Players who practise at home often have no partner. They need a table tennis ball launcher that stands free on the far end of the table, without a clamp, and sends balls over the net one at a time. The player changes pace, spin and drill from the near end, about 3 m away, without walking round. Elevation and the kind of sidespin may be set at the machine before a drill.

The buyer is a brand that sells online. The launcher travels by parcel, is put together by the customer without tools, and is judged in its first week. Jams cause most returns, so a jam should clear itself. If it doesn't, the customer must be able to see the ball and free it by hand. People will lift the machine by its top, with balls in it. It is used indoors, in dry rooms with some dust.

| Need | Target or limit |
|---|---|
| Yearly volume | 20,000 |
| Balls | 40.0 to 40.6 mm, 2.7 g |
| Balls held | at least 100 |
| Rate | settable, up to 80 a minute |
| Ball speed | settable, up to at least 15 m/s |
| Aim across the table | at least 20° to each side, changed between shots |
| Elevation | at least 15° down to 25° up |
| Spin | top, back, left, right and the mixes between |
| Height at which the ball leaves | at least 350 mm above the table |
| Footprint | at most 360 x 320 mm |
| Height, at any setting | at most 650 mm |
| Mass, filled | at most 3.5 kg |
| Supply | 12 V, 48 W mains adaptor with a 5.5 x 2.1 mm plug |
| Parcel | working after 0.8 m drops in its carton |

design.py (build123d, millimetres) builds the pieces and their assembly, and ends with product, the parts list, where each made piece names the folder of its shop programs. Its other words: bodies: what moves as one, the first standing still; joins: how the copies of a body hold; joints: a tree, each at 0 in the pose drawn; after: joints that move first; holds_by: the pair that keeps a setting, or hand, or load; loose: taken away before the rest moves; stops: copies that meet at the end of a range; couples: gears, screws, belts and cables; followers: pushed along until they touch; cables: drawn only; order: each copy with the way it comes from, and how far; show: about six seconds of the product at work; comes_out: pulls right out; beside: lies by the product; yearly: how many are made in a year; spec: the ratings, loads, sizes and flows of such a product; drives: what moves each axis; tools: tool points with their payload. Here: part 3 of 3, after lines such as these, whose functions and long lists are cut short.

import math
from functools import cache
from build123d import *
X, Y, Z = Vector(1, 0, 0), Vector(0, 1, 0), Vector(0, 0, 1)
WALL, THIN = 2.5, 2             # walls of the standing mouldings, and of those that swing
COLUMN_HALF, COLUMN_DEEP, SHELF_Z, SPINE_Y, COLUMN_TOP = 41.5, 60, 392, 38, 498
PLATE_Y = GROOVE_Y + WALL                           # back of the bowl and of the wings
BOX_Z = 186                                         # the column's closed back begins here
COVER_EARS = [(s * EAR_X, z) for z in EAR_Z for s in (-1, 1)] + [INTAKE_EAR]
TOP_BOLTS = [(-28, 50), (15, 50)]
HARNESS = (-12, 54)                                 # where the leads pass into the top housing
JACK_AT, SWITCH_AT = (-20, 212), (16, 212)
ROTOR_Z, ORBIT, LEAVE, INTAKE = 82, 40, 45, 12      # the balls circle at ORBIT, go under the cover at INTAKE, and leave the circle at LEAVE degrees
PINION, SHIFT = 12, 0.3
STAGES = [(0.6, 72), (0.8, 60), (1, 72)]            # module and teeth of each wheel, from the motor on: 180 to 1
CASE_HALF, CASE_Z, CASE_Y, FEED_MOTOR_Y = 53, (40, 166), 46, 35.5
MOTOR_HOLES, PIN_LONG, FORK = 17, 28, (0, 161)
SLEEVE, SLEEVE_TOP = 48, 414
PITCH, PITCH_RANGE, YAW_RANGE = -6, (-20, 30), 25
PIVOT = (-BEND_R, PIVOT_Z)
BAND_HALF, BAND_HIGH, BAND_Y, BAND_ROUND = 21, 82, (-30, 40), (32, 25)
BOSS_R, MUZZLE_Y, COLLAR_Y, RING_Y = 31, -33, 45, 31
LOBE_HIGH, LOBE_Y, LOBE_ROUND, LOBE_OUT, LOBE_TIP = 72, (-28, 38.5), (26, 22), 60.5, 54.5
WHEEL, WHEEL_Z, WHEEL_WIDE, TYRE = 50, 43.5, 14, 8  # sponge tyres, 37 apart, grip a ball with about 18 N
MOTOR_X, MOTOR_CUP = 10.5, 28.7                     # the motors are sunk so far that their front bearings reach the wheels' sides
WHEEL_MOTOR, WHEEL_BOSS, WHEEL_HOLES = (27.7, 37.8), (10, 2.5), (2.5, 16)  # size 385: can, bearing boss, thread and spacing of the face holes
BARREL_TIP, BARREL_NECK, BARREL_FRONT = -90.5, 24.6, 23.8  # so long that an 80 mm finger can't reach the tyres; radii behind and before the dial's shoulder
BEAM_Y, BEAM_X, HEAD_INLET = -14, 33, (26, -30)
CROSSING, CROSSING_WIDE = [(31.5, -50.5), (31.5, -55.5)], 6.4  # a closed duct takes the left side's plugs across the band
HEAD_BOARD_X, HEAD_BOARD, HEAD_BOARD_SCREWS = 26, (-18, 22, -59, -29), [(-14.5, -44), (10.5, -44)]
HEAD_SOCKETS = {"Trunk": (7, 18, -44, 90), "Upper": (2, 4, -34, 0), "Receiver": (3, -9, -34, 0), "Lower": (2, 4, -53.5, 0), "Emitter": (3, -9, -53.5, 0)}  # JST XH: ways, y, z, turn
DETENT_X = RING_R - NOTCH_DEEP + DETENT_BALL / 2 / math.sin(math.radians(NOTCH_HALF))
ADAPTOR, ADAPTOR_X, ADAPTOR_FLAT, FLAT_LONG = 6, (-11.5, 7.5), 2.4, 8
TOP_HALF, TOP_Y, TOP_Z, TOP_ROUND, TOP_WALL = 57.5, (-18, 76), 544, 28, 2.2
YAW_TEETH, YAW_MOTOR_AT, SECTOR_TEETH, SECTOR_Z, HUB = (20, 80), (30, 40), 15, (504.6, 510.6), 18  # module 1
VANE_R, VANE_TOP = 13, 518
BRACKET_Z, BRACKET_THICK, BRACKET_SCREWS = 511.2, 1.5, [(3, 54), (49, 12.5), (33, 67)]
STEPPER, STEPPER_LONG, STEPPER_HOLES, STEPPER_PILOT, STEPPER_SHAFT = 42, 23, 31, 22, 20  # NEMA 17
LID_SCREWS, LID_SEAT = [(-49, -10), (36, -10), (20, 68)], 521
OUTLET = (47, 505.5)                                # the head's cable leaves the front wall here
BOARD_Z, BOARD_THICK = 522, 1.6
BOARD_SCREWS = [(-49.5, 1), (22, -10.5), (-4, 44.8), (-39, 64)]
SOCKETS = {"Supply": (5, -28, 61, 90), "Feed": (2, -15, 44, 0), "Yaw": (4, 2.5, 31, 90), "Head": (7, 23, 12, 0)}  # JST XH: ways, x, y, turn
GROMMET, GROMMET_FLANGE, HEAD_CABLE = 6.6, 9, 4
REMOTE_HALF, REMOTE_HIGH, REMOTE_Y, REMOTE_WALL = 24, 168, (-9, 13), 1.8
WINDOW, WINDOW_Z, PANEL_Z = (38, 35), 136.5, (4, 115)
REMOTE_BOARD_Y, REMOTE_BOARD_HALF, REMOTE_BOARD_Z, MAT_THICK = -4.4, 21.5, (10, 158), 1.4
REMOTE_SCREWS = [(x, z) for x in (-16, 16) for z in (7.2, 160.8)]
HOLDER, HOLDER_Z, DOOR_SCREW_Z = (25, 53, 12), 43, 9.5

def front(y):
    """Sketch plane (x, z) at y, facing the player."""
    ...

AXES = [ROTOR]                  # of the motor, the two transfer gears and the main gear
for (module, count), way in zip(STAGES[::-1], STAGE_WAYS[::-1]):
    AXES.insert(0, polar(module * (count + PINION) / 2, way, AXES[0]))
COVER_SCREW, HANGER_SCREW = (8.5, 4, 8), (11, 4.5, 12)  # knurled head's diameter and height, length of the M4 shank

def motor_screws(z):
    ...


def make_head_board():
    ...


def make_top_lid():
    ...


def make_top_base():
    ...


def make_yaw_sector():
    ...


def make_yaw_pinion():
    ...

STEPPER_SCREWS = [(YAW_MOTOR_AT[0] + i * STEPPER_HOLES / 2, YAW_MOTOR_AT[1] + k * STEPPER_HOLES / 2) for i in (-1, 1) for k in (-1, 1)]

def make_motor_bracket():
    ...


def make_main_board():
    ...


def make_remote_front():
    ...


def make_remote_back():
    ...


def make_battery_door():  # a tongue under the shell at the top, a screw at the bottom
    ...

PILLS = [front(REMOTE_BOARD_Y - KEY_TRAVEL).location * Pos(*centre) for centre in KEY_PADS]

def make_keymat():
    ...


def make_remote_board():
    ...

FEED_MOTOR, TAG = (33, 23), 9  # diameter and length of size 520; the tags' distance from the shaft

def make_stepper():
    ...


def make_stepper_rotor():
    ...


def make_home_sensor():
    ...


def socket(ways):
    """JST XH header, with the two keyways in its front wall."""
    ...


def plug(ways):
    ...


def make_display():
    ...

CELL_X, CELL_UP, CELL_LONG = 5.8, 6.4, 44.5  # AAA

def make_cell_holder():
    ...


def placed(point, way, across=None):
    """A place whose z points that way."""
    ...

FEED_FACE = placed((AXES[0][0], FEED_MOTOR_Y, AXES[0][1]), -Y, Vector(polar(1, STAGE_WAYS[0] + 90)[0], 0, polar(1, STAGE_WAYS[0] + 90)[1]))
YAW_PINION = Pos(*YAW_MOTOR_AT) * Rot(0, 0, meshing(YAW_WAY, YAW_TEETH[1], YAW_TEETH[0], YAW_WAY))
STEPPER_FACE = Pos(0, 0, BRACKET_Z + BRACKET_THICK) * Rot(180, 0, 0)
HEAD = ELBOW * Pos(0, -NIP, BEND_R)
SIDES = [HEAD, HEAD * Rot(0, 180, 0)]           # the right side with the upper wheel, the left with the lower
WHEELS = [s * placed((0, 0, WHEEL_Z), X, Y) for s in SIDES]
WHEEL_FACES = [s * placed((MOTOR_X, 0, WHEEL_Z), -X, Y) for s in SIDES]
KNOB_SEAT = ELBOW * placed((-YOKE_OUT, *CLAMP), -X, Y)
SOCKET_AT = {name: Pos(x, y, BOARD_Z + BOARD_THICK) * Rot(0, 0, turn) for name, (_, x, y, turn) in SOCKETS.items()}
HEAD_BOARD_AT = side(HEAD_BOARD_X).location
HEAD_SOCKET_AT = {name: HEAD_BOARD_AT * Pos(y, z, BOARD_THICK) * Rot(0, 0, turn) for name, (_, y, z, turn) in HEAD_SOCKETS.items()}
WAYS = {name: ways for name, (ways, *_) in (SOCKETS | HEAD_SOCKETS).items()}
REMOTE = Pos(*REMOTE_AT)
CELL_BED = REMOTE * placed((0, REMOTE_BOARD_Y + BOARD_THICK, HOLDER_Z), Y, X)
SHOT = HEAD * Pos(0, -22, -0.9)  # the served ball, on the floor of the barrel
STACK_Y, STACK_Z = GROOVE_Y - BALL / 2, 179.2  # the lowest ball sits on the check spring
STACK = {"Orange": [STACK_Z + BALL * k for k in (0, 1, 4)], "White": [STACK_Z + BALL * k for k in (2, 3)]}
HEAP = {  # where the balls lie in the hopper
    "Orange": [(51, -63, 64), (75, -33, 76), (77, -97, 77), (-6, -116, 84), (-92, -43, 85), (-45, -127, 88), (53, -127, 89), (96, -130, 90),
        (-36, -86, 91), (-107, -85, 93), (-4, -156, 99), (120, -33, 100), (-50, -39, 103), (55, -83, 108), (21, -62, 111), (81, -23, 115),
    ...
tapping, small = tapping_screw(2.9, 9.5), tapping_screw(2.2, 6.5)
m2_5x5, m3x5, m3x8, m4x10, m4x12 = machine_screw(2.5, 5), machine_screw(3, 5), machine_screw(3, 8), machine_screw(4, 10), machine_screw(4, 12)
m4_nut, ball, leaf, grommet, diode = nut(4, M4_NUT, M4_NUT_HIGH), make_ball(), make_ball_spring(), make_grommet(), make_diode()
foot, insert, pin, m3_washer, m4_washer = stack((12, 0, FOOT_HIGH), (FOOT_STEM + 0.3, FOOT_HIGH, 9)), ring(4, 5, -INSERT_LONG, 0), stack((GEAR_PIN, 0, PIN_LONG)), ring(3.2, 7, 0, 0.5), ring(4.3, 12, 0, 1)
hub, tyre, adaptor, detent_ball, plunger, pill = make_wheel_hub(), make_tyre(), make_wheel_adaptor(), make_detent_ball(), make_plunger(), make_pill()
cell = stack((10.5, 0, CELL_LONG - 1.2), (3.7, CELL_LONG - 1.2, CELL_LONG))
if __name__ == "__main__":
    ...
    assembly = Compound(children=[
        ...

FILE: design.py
        *[wheel * placed((0, 0, ADAPTOR_X[0] - THIN), -Z) * m3_washer for wheel in WHEELS],  # Wheel washer
        *[wheel * placed((0, 0, ADAPTOR_X[0] - THIN - 0.5), -Z) * m3x8 for wheel in WHEELS],  # Wheel screw
        HEAD * HEAD_BOARD_AT * make_head_board(),  # Head board-1
        *[HEAD * HEAD_BOARD_AT * Pos(y, z, BOARD_THICK) * small for y, z in HEAD_BOARD_SCREWS],  # Head board screw
        HEAD * HEAD_SOCKET_AT["Trunk"] * socket(WAYS["Trunk"]),  # Trunk socket-1
        HEAD * HEAD_SOCKET_AT["Trunk"] * plug(WAYS["Trunk"]),  # Trunk plug-1
        HEAD * HEAD_SOCKET_AT["Upper"] * socket(WAYS["Upper"]),  # Upper socket-1
        HEAD * HEAD_SOCKET_AT["Upper"] * plug(WAYS["Upper"]),  # Upper plug-1
        HEAD * HEAD_SOCKET_AT["Lower"] * socket(WAYS["Lower"]),  # Lower socket-1
        HEAD * HEAD_SOCKET_AT["Lower"] * plug(WAYS["Lower"]),  # Lower plug-1
        HEAD * HEAD_SOCKET_AT["Receiver"] * socket(WAYS["Receiver"]),  # Receiver socket-1
        HEAD * HEAD_SOCKET_AT["Receiver"] * plug(WAYS["Receiver"]),  # Receiver plug-1
        HEAD * HEAD_SOCKET_AT["Emitter"] * socket(WAYS["Emitter"]),  # Emitter socket-1
        HEAD * HEAD_SOCKET_AT["Emitter"] * plug(WAYS["Emitter"]),  # Emitter plug-1
        HEAD * placed((HEAD_INLET[0], LOBE_Y[1] - THIN - 0.25, HEAD_INLET[1]), Y) * grommet,  # Grommet-1

        make_top_base(),  # Top base-1
        *[Pos(x, y, COLUMN_TOP + WALL) * m4x10 for x, y in TOP_BOLTS],  # Top bolt
        *[placed((x, y, COLUMN_TOP - WALL), -Z, Y) * m4_nut for x, y in TOP_BOLTS],  # Top nut
        make_yaw_sector(),  # Yaw sector-1
        YAW_PINION * make_yaw_pinion(),  # Yaw pinion-1
        Pos(0, 0, BRACKET_Z) * make_motor_bracket(),  # Motor bracket-1
        *[Pos(x, y, BRACKET_Z + BRACKET_THICK) * tapping for x, y in BRACKET_SCREWS],  # Bracket screw
        Pos(*YAW_MOTOR_AT) * STEPPER_FACE * make_stepper(),  # Yaw motor-1
        YAW_PINION * STEPPER_FACE * make_stepper_rotor(),  # Yaw rotor-1
        *[placed((x, y, BRACKET_Z), -Z) * m3x5 for x, y in STEPPER_SCREWS],  # Yaw motor screw
        Pos(0, 0, BOARD_Z) * make_main_board(),  # Main board-1
        *[Pos(x, y, BOARD_Z + BOARD_THICK) * tapping for x, y in BOARD_SCREWS],  # Board screw
        Pos(0, VANE_R, BOARD_Z) * make_home_sensor(),  # Home sensor-1
        SOCKET_AT["Supply"] * socket(WAYS["Supply"]),  # Supply socket-1
        SOCKET_AT["Supply"] * plug(WAYS["Supply"]),  # Supply plug-1
        SOCKET_AT["Feed"] * socket(WAYS["Feed"]),  # Feed socket-1
        SOCKET_AT["Feed"] * plug(WAYS["Feed"]),  # Feed plug-1
        SOCKET_AT["Yaw"] * socket(WAYS["Yaw"]),  # Yaw socket-1
        SOCKET_AT["Yaw"] * plug(WAYS["Yaw"]),  # Yaw plug-1
        SOCKET_AT["Head"] * socket(WAYS["Head"]),  # Head socket-1
        SOCKET_AT["Head"] * plug(WAYS["Head"]),  # Head plug-1
        placed((OUTLET[0], TOP_Y[0] - 0.5, OUTLET[1]), Y) * grommet,  # Grommet-2
        make_top_lid(),  # Top lid-1
        *[placed((x, y, LID_SEAT - WALL), -Z) * tapping for x, y in LID_SCREWS],  # Lid screw

        REMOTE * make_remote_front(),  # Remote front-1
        REMOTE * make_keymat(),  # Keymat-1
        *[REMOTE * seat * pill for seat in PILLS],  # Carbon pill
        REMOTE * front(REMOTE_BOARD_Y + BOARD_THICK).location * make_remote_board(),  # Remote board-1
        REMOTE * placed((0, REMOTE_BOARD_Y, WINDOW_Z), -Y, X) * make_display(),  # Display-1
        CELL_BED * make_cell_holder(),  # Cell holder-1
        *[CELL_BED * placed((s * CELL_X, -s * CELL_LONG / 2, CELL_UP), s * Y) * cell for s in (-1, 1)],  # Cell
        REMOTE * make_remote_back(),  # Remote back-1
        *[REMOTE * placed((x, 2.8, z), Y) * small for x, z in REMOTE_SCREWS],  # Remote screw
        REMOTE * make_battery_door(),  # Battery door-1
        REMOTE * placed((0, REMOTE_Y[1], DOOR_SCREW_Z), Y) * small,  # Door screw-1

        SHOT * ball,  # Orange ball-1
        *[Pos(*p) * ball for p in [(0, STACK_Y, z) for z in STACK["Orange"]] + HEAP["Orange"]],  # Orange ball
        *[Pos(*p) * ball for p in [(0, STACK_Y, z) for z in STACK["White"]] + HEAP["White"]],  # White ball
    ])


def copies(name, count, first=1):
    return [f"{name}-{k}" for k in range(first, first + count)]


def ones(*names):
    return [f"{name}-1" for name in names]


def made(material, finish, *names, **more):
    return {name: {"folder": name.lower().replace(" ", "_").replace("-", "_"), "material": material, "finish": finish, **more} for name in names}


def bought(what, *names, **more):
    return {name: {"bought": what, **more} for name in names}


def tapped(d, pitch, centres, z0, z1, male=False):
    return [{"male": male, "d": d, "pitch": pitch, "from": [x, y, z0], "to": [x, y, z1]} for x, y in centres]


def point(place, *xyz):
    return [round(v, 3) for v in (place * Pos(*xyz)).position]


def heading(place, *xyz):
    return [round(v, 6) for v in (place * Pos(*xyz)).position - place.position]


def put(what, way=None, travel=30, **more):
    return {"put": [what] if isinstance(what, str) else what, **({"from": list(way), "travel": travel} if way else {}), **more}


def group(name, *steps):
    return {"group": name, "steps": list(steps)}


BLACK = "#141518 plastic"
FEED_THREADS = tapped(3, 0.5, [(-MOTOR_HOLES / 2, 0), (MOTOR_HOLES / 2, 0)], 0, -3.6)
WHEEL_THREADS = tapped(WHEEL_HOLES[0], 0.45, motor_screws(0), 0, -3.6)
FEED_UNIT = "DC motor 520, 12 V 3.4 W, 8000 rpm, 4 mN m, 2 mm shaft with a flat"
WHEEL_UNIT = "DC motor 385, 12 V 10 W, 10000 rpm, 10 mN m, hardened 2.3 x 12 shaft"
DETENT_UNIT = "press-in ball plunger GN 614, 6 x 7, with a 5 mm ball on its own spring, 6 to 12 N"
YAW_UNIT = "NEMA 17 stepper motor 42 x 23, 5 x 20 shaft, 0.7 A 4 ohm, on a 12 V chopper, 0.13 N m"
FEED_RATIOS = [-count / PINION for _, count in STAGES]
SHOT_WAY = heading(HEAD, 0, -1, 0)
RIGHT, LEFT, BACK, FRONT, UP, DOWN = ([round(v) for v in way] for way in (X, -X, Y, -Y, Z, -Z))
HEAP_ORDER = sorted((p[2], f"{colour} ball-{k}") for colour in HEAP for k, p in enumerate(HEAP[colour], len(STACK[colour]) + 1 + (colour == "Orange")))


def wheel_drive(k):
    """The adaptor is pressed on at the bench; motor and wheel then go on a head half from both sides."""
    outside, inside = (RIGHT, LEFT) if k == 1 else (LEFT, RIGHT)
    return [group(f"motor {k}", put([f"Wheel motor-{k}", f"Wheel armature-{k}"]), put(f"Wheel adaptor-{k}", inside)),
            put(f"@motor {k}", outside, 40), put(copies("Wheel motor screw", 2, 2 * k - 1), inside),
            group(f"wheel {k}", put(f"Wheel hub-{k}"), put(f"Tyre-{k}", inside, 20)),  # it is foamed onto the hub in its mould
            put(f"@wheel {k}", inside), put(f"Wheel washer-{k}", inside), put(f"Wheel screw-{k}", inside), put([f"Detent sleeve-{k}", f"Detent ball-{k}"], inside)]


def serve(k, yaw):
    """The head swings while a finger lifts one ball; the wheels throw it with topspin, and the next takes its place."""
    running = lambda part: {"feed": 120 * (k + part), "upper wheel": 1800 * (k + part), "lower wheel": 900 * (k + part)}
    return [{"move": {"yaw": yaw, **running(0.75)}, "seconds": 0.9, "steady": True}, {"move": {"shot": 300, **running(1)}, "seconds": 0.3, "steady": True},
            {"move": {"shot": 0}, "seconds": 0.05}]


def run(body, place, *stations):
    """A cable's stations on one body: each a point, and the way that the cable runs there."""
    return [[body, point(place, *at), heading(place, *Vector(way).normalized())] for at, way in stations]


def fixed(*stations):
    return run("frame", Pos(), *stations)


def lead(d, colour, through):
    return {"d": d, "finish": f"{colour} plastic", "through": through}


def contact(name, k):
    """Where a lead enters way k of a plug; on the head board, in the head's coordinates."""
    return point((SOCKET_AT | HEAD_SOCKET_AT)[name], 2.5 * (k - (WAYS[name] + 1) / 2), 0, 9.8)


def riser(x, y, z):
    """Up the column's back from z, through the top base and past the board."""
    return [((x, y, z), Z), ((x, y, SHELF_Z), Z), ((x, y, COLUMN_TOP), Z), ((x, y, BOARD_Z + 10), Z)]


def supply_lead(colour, tag, bend, slant, x, way, s):
    """One of the two leads that leave a pole's tag side by side; each has its own way of the plug."""
    end, x = contact("Supply", way), x + s
    start = (((tag[0], tag[1], tag[2] + s), -Y), ((tag[0] + s, bend + s, 224), Z), (Vector(slant[0]) + (s, s, 0), slant[1]))
    return lead(SUPPLY_WIRE, colour, fixed(*start, *riser(x, HARNESS[1] + 1.5, 335)[:-1], ((x, end[1], BOARD_Z + 10), Z), (((x + end[0]) / 2, end[1], TOP_Z - 4), -X), (end, -Z)))


def feed_lead(colour, s):
    (x, y, z), tag = contact("Feed", 1.5 + s / 2), point(FEED_FACE, TAG * s, 0, -FEED_MOTOR[1] - 2.3)
    return lead(1.3, colour, fixed((tag, -X), ((6, 60, tag[2] + 1), (-1, -0.3, 0.4)), ((FORK[0] + s * 0.6, 51.5, FORK[1] - 2), Z), ((FORK[0] + s * 0.6, 51.5, BOX_Z), Z), ((x + 5, 50.5, 230), Z),
                                   *riser(x, 51.5, 300)[:-1], ((x, 54, z), Z), ((x, 49, z + 5), -Y), ((x, y, z), -Z)))


def yaw_lead(colour, way):
    x, y, z = contact("Yaw", way)
    return lead(1, colour, fixed(((x, y, z), Z), ((x + 5, y, z + 6.5), X), ((x + 10, y, BRACKET_Z + BRACKET_THICK + STEPPER_LONG), -Z)))


CORES = ("blue", "red", "yellow", "white", "black", "green", "orange")
SHEATH_END, INLET_END = (OUTLET[0], -1, 520), (HEAD_INLET[0], LOBE_Y[1] - 5, HEAD_INLET[1])


def head_core(way):
    x, y, z = contact("Head", way)
    return lead(1, CORES[way - 1], fixed(((x, y, z), Z), ((x + 5, y - 3, z + 6), (5, -3, 0)), ((SHEATH_END[0] - 1, SHEATH_END[1] + 1, z), (1, -1, -3)), (SHEATH_END, -Z)))


def trunk_core(way):
    x, y, z = contact("Trunk", way)
    return lead(1, CORES[way - 1], run("head", HEAD, (INLET_END, -Y), ((x - 4, y + 9, (z + 2 * INLET_END[2]) / 3), (1, -0.1, -0.5)), ((x + 5, y + 4.5, z), -Y), ((x, y, z), -X)))


def head_wire(name, way, s):
    """From a plug of the head board to a tag of a wheel motor, or to a leg of a diode."""
    (x, y, z), tag = contact(name, way), MOTOR_X + WHEEL_MOTOR[1] + 2.3
    left, motor = name in ("Lower", "Emitter"), name in ("Upper", "Lower")
    start = [((x, y, z), X)]
    if left:  # through the duct
        across, down = CROSSING[1][0] + s * 0.6, CROSSING[1][1] + (1.2 if motor else 0)
        start += [((x + 7 + s * 0.6, y + 7, down), Y), ((x + 7 + s * 0.6, 23, down), Y), ((x - 2, across, down), -X), ((-BAND_HALF - 1, across, down), -X)]
        rest = [((tag - 9, 24 + s * 0.6, 48), (1, -0.6, -0.4))] if motor else [((37, 23 + s * 0.6, 38), (0.2, -0.3, -1)), ((37, 20 + s * 0.6, 12), -Z), ((37.5, 8, s * 1.2), -Y)]
    elif motor:
        rest = [((x + 6, y + 7, z + 3 - s * 0.6), (0, 1, 0.5)), ((39, 20 + s * 0.6, -18), (-0.2, 0.1, 1)), ((38, 21 + s * 0.6, 20), Z), ((tag - 4, 19 + s * 0.6, 34), (1, -0.8, 0.8))]
    else:
        rest = [((x + 4.5, y, z + 6), Z), ((39, -5 + s * 0.6, -8), Z)]
    if motor:
        rest += [((tag, TAG + 1, WHEEL_Z), -Y)] if s > 0 else [((tag, 2, WHEEL_Z - 7), -Y), ((tag, -TAG, WHEEL_Z), (0, -0.5, 1))]
    else:
        rest += [((BEAM_X + 4.5, BEAM_Y, s * 1.2), -Y)]
    return lead(1, "red" if s > 0 else "black", run("head", HEAD, *start) + run("head", SIDES[left], *rest))


# The sheathed cable hangs beside the elbow; its lower loop is the slack for yaw, pitch and roll.
HEAD_LOOP = (fixed((SHEATH_END, -Z), ((OUTLET[0], TOP_Y[0] + 3, OUTLET[1]), -Y), ((OUTLET[0], TOP_Y[0] - 3, OUTLET[1]), -Y), ((61, -43, 487), (0.1, -0.3, -1)))
             + run("yoke", Pos(), ((55, -52, 455), (-0.3, -0.3, -1)))
             + run("elbow", Pos(), ((44, -62, 412), (-0.15, -0.2, -1)), ((29, -67, 397), (-1, -0.2, 0)))
             + run("head", HEAD, ((15.5, 66, -51), Z), ((HEAD_INLET[0], LOBE_Y[1] + 3, HEAD_INLET[1]), -Y), (INLET_END, -Y)))
SUPPLY_WIRE, JACK_Y, SWITCH_Y = 1.8, COLUMN_DEEP + WALL - 13, COLUMN_DEEP + WALL - 17

product = {
    "name": "Table tennis serving robot",
    "yearly": 20000,
    "pieces": {
        **made("ABS", BLACK, "Hopper", "Column", "Back cover", "Gear case", "Yoke left", "Yoke right", "Elbow left", "Elbow right", "Head left", "Head right",
               "Side cover left", "Side cover right", "Barrel", "Dial", "Top base", "Top lid", "Remote front", "Remote back", "Battery door"),
        **made("PC", "clear", "Channel cover"),
        **made("acetal (POM)", "white plastic", "Feed pinion", "Second gear", "Pickup wheel"),
        **made("acetal (POM)", BLACK, "Yaw sleeve", "Ball guide", "Yaw sector"),  # black, so that the vane stops infrared
        **made("PA6", "white plastic", "First gear", "Main gear", "Finger", "Yaw pinion", "Wheel hub"),
        **made("acetal (POM)", BLACK, "Anti-jam flap", flexible=True),
        **made("foam", "black rubber", "Tyre"),  # microcellular polyurethane
        **made("silicone", "white plastic", "Keymat"),
        **made("stainless spring steel 301", "stainless steel", "Ball spring", flexible=True),
        **made("stainless steel 304", "stainless steel", "Stirring spring", flexible=True),
        **made("cold-heading steel C10C", "nickel", "Cover screw", threads=tapped(4, 0.7, [(0, 0)], -1, -COVER_SCREW[2], True)),
        **made("cold-heading steel C10C", "nickel", "Hanger screw", threads=tapped(4, 0.7, [(0, 0)], -1, -HANGER_SCREW[2], True)),
        **made("brass C360", "nickel", "Pitch knob"),
        **made("brass C360", "brass", "Wheel adaptor"),
        **made("galvanised steel DX51D", "zinc steel", "Motor bracket"),
        **made("FR4", "green plastic", "Main board", "Head board", "Remote board"),
        **bought("TAPPING 2.9x9.5", "Back screw", "Case screw", "Pickup screw", "Sleeve screw", "Yoke screw", "Elbow screw", "Head screw", "Side screw",
                 "Bracket screw", "Board screw", "Lid screw", "Finger screw"),
        **bought("TAPPING 2.2x6.5", "Flap screw", "Spring screw", "Head board screw", "Remote screw", "Door screw"),
        **bought("ISO7045 M2.5x5", "Wheel motor screw"), **bought("ISO7045 M3x5", "Feed motor screw", "Yaw motor screw"),
        **bought("ISO7045 M3x8", "Wheel screw"), **bought("ISO7089 M3", "Wheel washer"),
        **bought("ISO7045 M4x10", "Top bolt"), **bought("ISO7045 M4x12", "Pivot screw"),
        **bought("ISO4032 M4", "Hanger nut", "Top nut"), **bought("INSERT M4x6", "Insert", "Pivot insert"),
        **bought("large washer DIN 9021, 4.3 x 12 x 1", "Pivot washer", material="steel", finish="zinc steel"),
        **bought("ISO4017 M5x16", "Clamp bolt"), **bought("ISO7089 M5", "Clamp washer"),
        **bought("ISO2338 4x28", "Gear pin"), **bought(DETENT_UNIT, "Detent sleeve", "Detent ball", material="stainless steel", finish="stainless steel"),
        **bought("JACK 5.5x2.1", "Jack"), **bought("ISO4035 M8x1", "Jack nut"), **bought("SWITCH rocker", "Switch"), **bought("CELL AAA", "Cell"),
        **bought("push-in rubber foot 12 x 1.5, stem 8", "Foot", material="rubber", finish="black rubber"),
        **bought("rubber strain-relief grommet for 4 mm cable", "Grommet", material="rubber", finish="black rubber"),
        **bought(FEED_UNIT, "Feed motor", grams=42, finish="zinc steel", threads=FEED_THREADS), **bought(FEED_UNIT, "Feed armature", grams=18, finish="steel"),
        **bought(WHEEL_UNIT, "Wheel motor", grams=48, finish="zinc steel", threads=WHEEL_THREADS), **bought(WHEEL_UNIT, "Wheel armature", grams=22, finish="steel"),
        **bought(YAW_UNIT, "Yaw motor", grams=100, finish="blackened steel",
                 threads=tapped(3, 0.5, [(x - YAW_MOTOR_AT[0], y - YAW_MOTOR_AT[1]) for x, y in STEPPER_SCREWS], 0, -4.5)),
        **bought(YAW_UNIT, "Yaw rotor", grams=32, finish="steel"),
        **bought("slotted optical sensor ITR9608", "Home sensor", grams=1, finish="black plastic"),
        **bought("infrared emitter 3 mm, 940 nm 20 mA", "Beam emitter", grams=0.2, finish="clear"),
        **bought("phototransistor 3 mm, 940 nm", "Beam receiver", grams=0.2, finish="black plastic"),
        **{f"{name} {part}": {"bought": f"JST XH {kind}, {ways} ways, 3 A", "material": "PA6", "finish": "white plastic"}
           for name, ways in WAYS.items() for part, kind in (("socket", "header"), ("plug", "plug"))},
        **bought("LCD module 41 x 38 with I2C driver, 3 V, four through-hole pins", "Display", grams=9, material="glass", finish="#59604a plastic"),
        **bought("cell holder 2 x AAA with through-hole pins", "Cell holder", grams=6, material="PP", finish="black plastic"),
        **bought("conductive carbon pill 4 x 0.5", "Carbon pill", material="silicone", finish="black rubber"),
        **bought("table tennis ball 40 mm", "Orange ball", grams=2.7, material="ABS", finish="#ffa92e plastic", prop=True),
        **bought("table tennis ball 40 mm", "White ball", grams=2.7, material="ABS", finish="white plastic", prop=True),
    },
    "bodies": {
        "frame": ones("Hopper", "Column"),
        "feed rotor": ones("Main gear", "Pickup wheel", "Pickup screw", "Stirring spring") + copies("Finger", 3) + copies("Finger screw", 3),
        "second gear": ones("Second gear"),
        "first gear": ones("First gear"),
        "feed armature": ones("Feed armature", "Feed pinion"),
        "yoke": ones("Yoke left", "Yoke right", "Ball guide", "Yaw sector") + copies("Yoke screw", 2),
        "yaw rotor": ones("Yaw rotor", "Yaw pinion"),
        "elbow": ones("Elbow left", "Elbow right", "Clamp bolt", "Clamp washer") + ["Ball spring-2", "Spring screw-2"]
        + [c for name in ("Elbow screw", "Pivot insert", "Pivot washer", "Pivot screw") for c in copies(name, 2)],
        "knob": ones("Pitch knob"),
        "head": ones("Head left", "Head right", "Side cover left", "Side cover right", "Barrel", "Dial", "Beam emitter", "Beam receiver", "Grommet", "Head board")
        + [f"{name} {part}-1" for name in HEAD_SOCKETS for part in ("socket", "plug")] + copies("Head board screw", 2)
        + copies("Head screw", 4) + copies("Side screw", 4) + copies("Wheel motor", 2) + copies("Wheel motor screw", 4) + copies("Detent sleeve", 2),
        "right detent": ["Detent ball-1"],
        "left detent": ["Detent ball-2"],
        **{body: [f"{name}-{k}" for name in ("Wheel armature", "Wheel adaptor", "Wheel hub", "Tyre", "Wheel washer", "Wheel screw")]
           for k, body in ((1, "upper wheel"), (2, "lower wheel"))},
        "served ball": ["Orange ball-1"],
    },

    "joins": [
        *[[c, "Hopper-1", "press"] for c in copies("Foot", 6)],
        *[[c, "Column-1", "press"] for c in copies("Insert", len(COVER_EARS))],  # knurled, and melted in
        ["Pivot insert-1", "Elbow left-1", "press"], ["Pivot insert-2", "Elbow right-1", "press"],
        ["Detent sleeve-1", "Head right-1", "press"], ["Detent sleeve-2", "Head left-1", "press"],
        ["Stirring spring-1", "Pickup wheel-1", "press"],  # twisted onto its peg, which the coils then grip
        *[[c, "Gear case-1", "press"] for c in copies("Gear pin", 2)],  # and captive between two blind seats
        ["Switch-1", "Back cover-1", "snap"], ["Clamp bolt-1", "Elbow left-1", "press"],
        ["Feed pinion-1", "Feed armature-1", "press"], ["Yaw pinion-1", "Yaw rotor-1", "press"],
        *[[f"Wheel adaptor-{k}", f"Wheel armature-{k}", "press"] for k in (1, 2)],
        *[[f"Tyre-{k}", f"Wheel hub-{k}", "overmould"] for k in (1, 2)],  # cured on the primed hub
        *[[f"Wheel screw-{k}", f"Wheel adaptor-{k}", "glue"] for k in (1, 2)],  # removable thread locker, as on all motor screws
        ["Dial-1", "Barrel-1", "glue"],
        ["Beam receiver-1", "Head right-1", "glue"], ["Beam emitter-1", "Head left-1", "glue"],
        ["Home sensor-1", "Main board-1", "solder"],
        *[[f"{name} socket-1", "Main board-1", "solder"] for name in SOCKETS],
        *[[f"{name} socket-1", "Head board-1", "solder"] for name in HEAD_SOCKETS],
        *[[f"{name} plug-1", f"{name} socket-1", "press"] for name in WAYS],  # keyed, and held by contacts and a friction lock
        ["Display-1", "Remote board-1", "solder"], ["Cell holder-1", "Remote board-1", "solder"],
        *[["Keymat-1", c, "overmould"] for c in copies("Carbon pill", len(PILLS))],
    ],
    "joints": [
        {"name": "feed", "type": "hinge", "on": "frame", "moves": "feed rotor", "at": [0, PLATE_Y + 6, ROTOR_Z], "axis": FRONT},
        *[{"name": name, "type": "hinge", "on": "frame", "moves": name, "at": [x, FEED_MOTOR_Y, z], "axis": FRONT}
          for name, (x, z) in zip(("feed armature", "first gear", "second gear"), AXES)],
        {"name": "yaw", "type": "hinge", "on": "frame", "moves": "yoke", "at": [0, 0, SLEEVE_TOP - 9], "axis": UP, "range": [-YAW_RANGE, YAW_RANGE]},
        {"name": "yaw rotor", "type": "hinge", "on": "frame", "moves": "yaw rotor", "at": [*YAW_MOTOR_AT, BRACKET_Z + 4], "axis": UP},
        {"name": "pitch", "type": "hinge", "on": "yoke", "moves": "elbow", "at": [0, *PIVOT], "axis": LEFT, "range": [v - PITCH for v in PITCH_RANGE],
         "after": {"knob": 180}, "holds_by": ["Clamp washer-1", "Yoke left-1"]},
        {"name": "knob", "type": "screw", "on": "elbow", "moves": "knob", "at": point(KNOB_SEAT, 0, 0, 5), "axis": LEFT, "pitch": 0.8, "range": [0, 4680], "comes_out": True},
        {"name": "roll", "type": "hinge", "on": "elbow", "moves": "head", "at": point(HEAD, 0, RING_Y + 5, 0), "axis": SHOT_WAY, "range": [-90, 90],
         "holds_by": ["Detent ball-1", "Elbow right-1"]},  # every 45 degrees; the other ball holds as much
        *[{"name": name, "type": "slide", "on": "head", "moves": name, "at": point(s, DETENT_X, RING_Y, 0), "axis": heading(s, 1, 0, 0), "range": [0, 1.1]}
          for name, s in zip(("right detent", "left detent"), SIDES)],
        *[{"name": name, "type": "hinge", "on": "head", "moves": name, "at": point(face, 0, 0, -2), "axis": heading(wheel, 0, 0, -1)}
          for name, face, wheel in zip(("upper wheel", "lower wheel"), WHEEL_FACES, WHEELS)],
        {"name": "shot", "type": "slide", "on": "head", "moves": "served ball", "at": point(SHOT, 0, 0, 0), "axis": SHOT_WAY, "range": [0, 300], "loose": True},
    ],
    "stops": [*[{"joint": "pitch", "at": v - PITCH, "between": ["Clamp bolt-1", "Yoke left-1"]} for v in PITCH_RANGE],
              *[{"joint": "roll", "at": v, "between": ["Head left-1", "Elbow right-1"]} for v in (-90, 90)]],
    "couples": [
        {"follows": "second gear", "drive": "feed", "ratio": FEED_RATIOS[2], "between": ["Second gear-1", "Main gear-1"]},
        {"follows": "first gear", "drive": "second gear", "ratio": FEED_RATIOS[1], "between": ["First gear-1", "Second gear-1"]},
        {"follows": "feed armature", "drive": "first gear", "ratio": FEED_RATIOS[0], "between": ["Feed pinion-1", "First gear-1"]},
        {"follows": "yaw rotor", "drive": "yaw", "ratio": -YAW_TEETH[1] / YAW_TEETH[0], "between": ["Yaw pinion-1", "Yaw sector-1"]},
    ],
    "followers": [{"joint": "right detent", "between": ["Detent ball-1", "Elbow right-1"], "toward": -1},
                  {"joint": "left detent", "between": ["Detent ball-2", "Elbow left-1"], "toward": -1}],
    "drives": [
        {"joint": "feed", "by": ["Feed motor-1", "Feed armature-1"], "rated": 0.5, "peak": 1, "speed": 267},
        {"joint": "yaw", "by": ["Yaw motor-1", "Yaw rotor-1"], "rated": 0.35, "peak": 0.47, "speed": 150},
        *[{"joint": name, "by": [f"Wheel motor-{k}", f"Wheel armature-{k}"], "rated": 0.01, "peak": 0.012, "speed": 60000} for k, name in ((1, "upper wheel"), (2, "lower wheel"))],
    ],
    "tools": [{"on": "Barrel-1", "at": point(HEAD, 0, BARREL_TIP, 0), "payload_kg": 0.0027}],
    "beside": ones("Remote front", "Remote back"),
    # Rails: 12 V 4 A from the mains adaptor's plug, through jack, rocker switch (which cuts all drives), 2 A fuse F1 and polarity guard Q1;
    #        3.3 V 0.1 A from U1 for controller, radio and sensors; in the remote, 3 V 20 mA from two AAA cells, through its fuse F1.
    # Supply plug: its 3 A contacts share the current, plus on ways 1-2 and minus on ways 4-5, each with a lead of its own.
    # Upper and lower wheel motor: bridges U3 and U4, 1.3 A each, driven and braked, ways 1-2 and 6-7 of the head's cable, Upper and Lower plug.
    # Beam emitter and receiver: R8 and input PB0, ways 3-5 of the head's cable, Emitter and Receiver plug.
    # The head's cable comes with both grommets, Head plug and Trunk plug on it; motors and diodes come with their leads and plugs.
    # Feed motor: bridge U5, 0.75 A, reversed on a jam, Feed plug, twin lead down the column.
    # Yaw motor: driver A2, 0.7 A a phase, Yaw plug, its own four leads. Home sensor: input PB1, on the board.
    "cables": [
        lead(SUPPLY_WIRE, "red", fixed(((JACK_AT[0] + 1.5, JACK_Y, JACK_AT[1]), -Y), ((-3, 36, JACK_AT[1]), X), ((SWITCH_AT[0] - 3.5, SWITCH_Y, SWITCH_AT[1]), Y))),
        *[supply_lead("red", (SWITCH_AT[0] + 3.5, SWITCH_Y, SWITCH_AT[1]), 36, ((SWITCH_AT[0], 40, 260), (-0.3, 0.1, 1)), HARNESS[0] + 2, way, s) for way, s in ((1, -1), (2, 1))],
        *[supply_lead("black", (JACK_AT[0] - 1.5, JACK_Y, JACK_AT[1]), 40, ((JACK_AT[0], HARNESS[1] + 1.5, 270), Z), HARNESS[0] - 2, way, s) for way, s in ((4, -1), (5, 1))],
        feed_lead("black", -1), feed_lead("red", 1),
        *[yaw_lead(colour, way) for way, colour in enumerate(("green", "black", "red", "blue"), 1)],
        *[head_core(way) for way in range(1, len(CORES) + 1)],
        {"d": HEAD_CABLE, "finish": "black rubber", "through": HEAD_LOOP},
        *[trunk_core(way) for way in range(1, len(CORES) + 1)],
        *[head_wire(name, way, s) for name, ways in (("Upper", (1, 2)), ("Lower", (1, 2)), ("Receiver", (2, 3)), ("Emitter", (2, 1))) for s, way in zip((-1, 1), ways)],
    ],
    "order": [
        put("Hopper-1"), put(copies("Foot", 6), DOWN, 12), put(copies("Hanger nut", 2), UP),
        group("column",
              put("Column-1"), put(copies("Insert", len(COVER_EARS)), FRONT), put("Ball spring-1", FRONT), put("Spring screw-1", FRONT), put(copies("Top nut", 2), BACK),
              group("gearbox",
                    put("Gear case-1"), put(copies("Gear pin", 2), FRONT), put(ones("Feed motor", "Feed armature"), BACK), put(copies("Feed motor screw", 2), FRONT),
                    put("Feed pinion-1", FRONT), put("Main gear-1", FRONT), put("Second gear-1", FRONT), put("First gear-1", FRONT)),
              put("@gearbox", BACK, 70), put(copies("Case screw", 4), BACK),
              put("Pickup wheel-1", FRONT), put("Pickup screw-1", FRONT), put(copies("Finger", 3), FRONT), put(copies("Finger screw", 3), FRONT), put("Stirring spring-1", FRONT),
              put("Yaw sleeve-1", FRONT, 45), put(copies("Sleeve screw", 2), FRONT),
              group("aiming head",
                    put("Yoke left-1"),
                    group("left elbow", put("Elbow left-1"), put("Ball spring-2", RIGHT), put("Spring screw-2", RIGHT), put(ones("Pivot insert", "Clamp bolt"), RIGHT)),
                    put("@left elbow", RIGHT, 45), put("Ball guide-1", RIGHT),
                    group("right elbow", put("Elbow right-1"), put("Pivot insert-2", LEFT)), put("@right elbow", RIGHT), put(copies("Elbow screw", 2), RIGHT),
                    put("Yoke right-1", RIGHT), put(copies("Yoke screw", 2), RIGHT),
                    put("Pivot washer-1", LEFT), put("Pivot screw-1", LEFT), put("Pivot washer-2", RIGHT), put("Pivot screw-2", RIGHT),
                    put("Clamp washer-1", LEFT), put("Pitch knob-1", LEFT),
                    group("left half", put("Head left-1"), *wheel_drive(2), put("Beam emitter-1", LEFT),
                          group("muzzle", put("Barrel-1"), put("Dial-1", SHOT_WAY, 70)), put("@muzzle", RIGHT)),
                    put("@left half", LEFT, 60),
                    group("right half", put("Head right-1"), *wheel_drive(1), put("Beam receiver-1", RIGHT),
                          group("head board", put("Head board-1"), put([f"{name} socket-1" for name in HEAD_SOCKETS], RIGHT)),
                          put("@head board", RIGHT), put(copies("Head board screw", 2), RIGHT)),
                    put("@right half", RIGHT, 60), put(copies("Head screw", 4), RIGHT), put([f"{name} plug-1" for name in HEAD_SOCKETS], RIGHT),
                    put("Side cover left-1", LEFT, 45), put(copies("Side screw", 2, 3), LEFT),
                    group("right cover", put("Side cover right-1"), put("Grommet-1", LEFT)), put("@right cover", RIGHT, 45), put(copies("Side screw", 2), RIGHT)),
              put("@aiming head", UP, 120),
              put("Top base-1", UP), put(copies("Top bolt", 2), UP), put("Yaw sector-1", UP),
              group("yaw drive", put("Motor bracket-1"), put(ones("Yaw motor", "Yaw rotor"), UP), put(copies("Yaw motor screw", 4), DOWN), put("Yaw pinion-1", DOWN)),
              put("@yaw drive", UP), put(copies("Bracket screw", 3), UP),
              group("main board", put("Main board-1"), put("Home sensor-1", DOWN), put([f"{name} socket-1" for name in SOCKETS], UP)),
              put("@main board", UP), put(copies("Board screw", 4), UP),
              group("back cover", put("Back cover-1"), put(ones("Jack", "Switch"), BACK), put("Jack nut-1", FRONT)), put("@back cover", BACK), put(copies("Back screw", 3), BACK),
              put([f"{name} plug-1" for name in SOCKETS], UP), put("Grommet-2", UP), put("Top lid-1", UP, 50),
              *[put(f"Lid screw-{k}", path=[[0, 0, -55], out]) for k, out in enumerate(([-60, 0, 0], [70, 0, 0], [0, 30, 0]), 1)],
              group("channel cover", put("Channel cover-1"), put("Anti-jam flap-1", FRONT), put(copies("Flap screw", 2), FRONT)),
              *[put(ball, FRONT, 45) for ball in copies("Orange ball", len(STACK["Orange"]), 2) + copies("White ball", len(STACK["White"]))],
              put("@channel cover", FRONT, 45), put(copies("Cover screw", len(COVER_EARS)), FRONT, 12)),
        put("@column", UP, 200), put(copies("Hanger screw", 2), FRONT),
        group("remote",
              put("Remote front-1"), group("keymat", put("Keymat-1"), put(copies("Carbon pill", len(PILLS)), BACK, 5)), put("@keymat", BACK),
              group("remote board", put("Remote board-1"), put("Display-1", FRONT), put("Cell holder-1", BACK)), put("@remote board", BACK),
              put("Remote back-1", BACK), put(copies("Remote screw", 4), BACK), put(copies("Cell", 2), BACK),
              put("Battery door-1", path=[[0, 0, -2.5], [0, 20, 0]], turn={"at": point(REMOTE, 0, REMOTE_Y[1] - REMOTE_WALL, HOLDER_Z + HOLDER[1] / 2 + 1), "axis": RIGHT, "angle": 3}),
              put("Door screw-1", BACK)),
        put("@remote", UP),
        put("Orange ball-1", SHOT_WAY, 100),
        *[put(ball, UP, 200 - z) for z, ball in HEAP_ORDER],
    ],
    "show": [
        {"move": {"knob": 180}, "seconds": 0.3}, {"move": {"pitch": 22, "roll": 90}, "seconds": 0.9}, {"move": {"pitch": 12, "roll": 0}, "seconds": 0.8},
        {"move": {"knob": 0}, "seconds": 0.3},
        *serve(0, -YAW_RANGE), *serve(1, YAW_RANGE), *serve(2, 0)[:-1],
    ],
    "spec": {"grams": 3000, "volts": 12, "watts": 48, "size": [None, None, TOP_Z]},
}
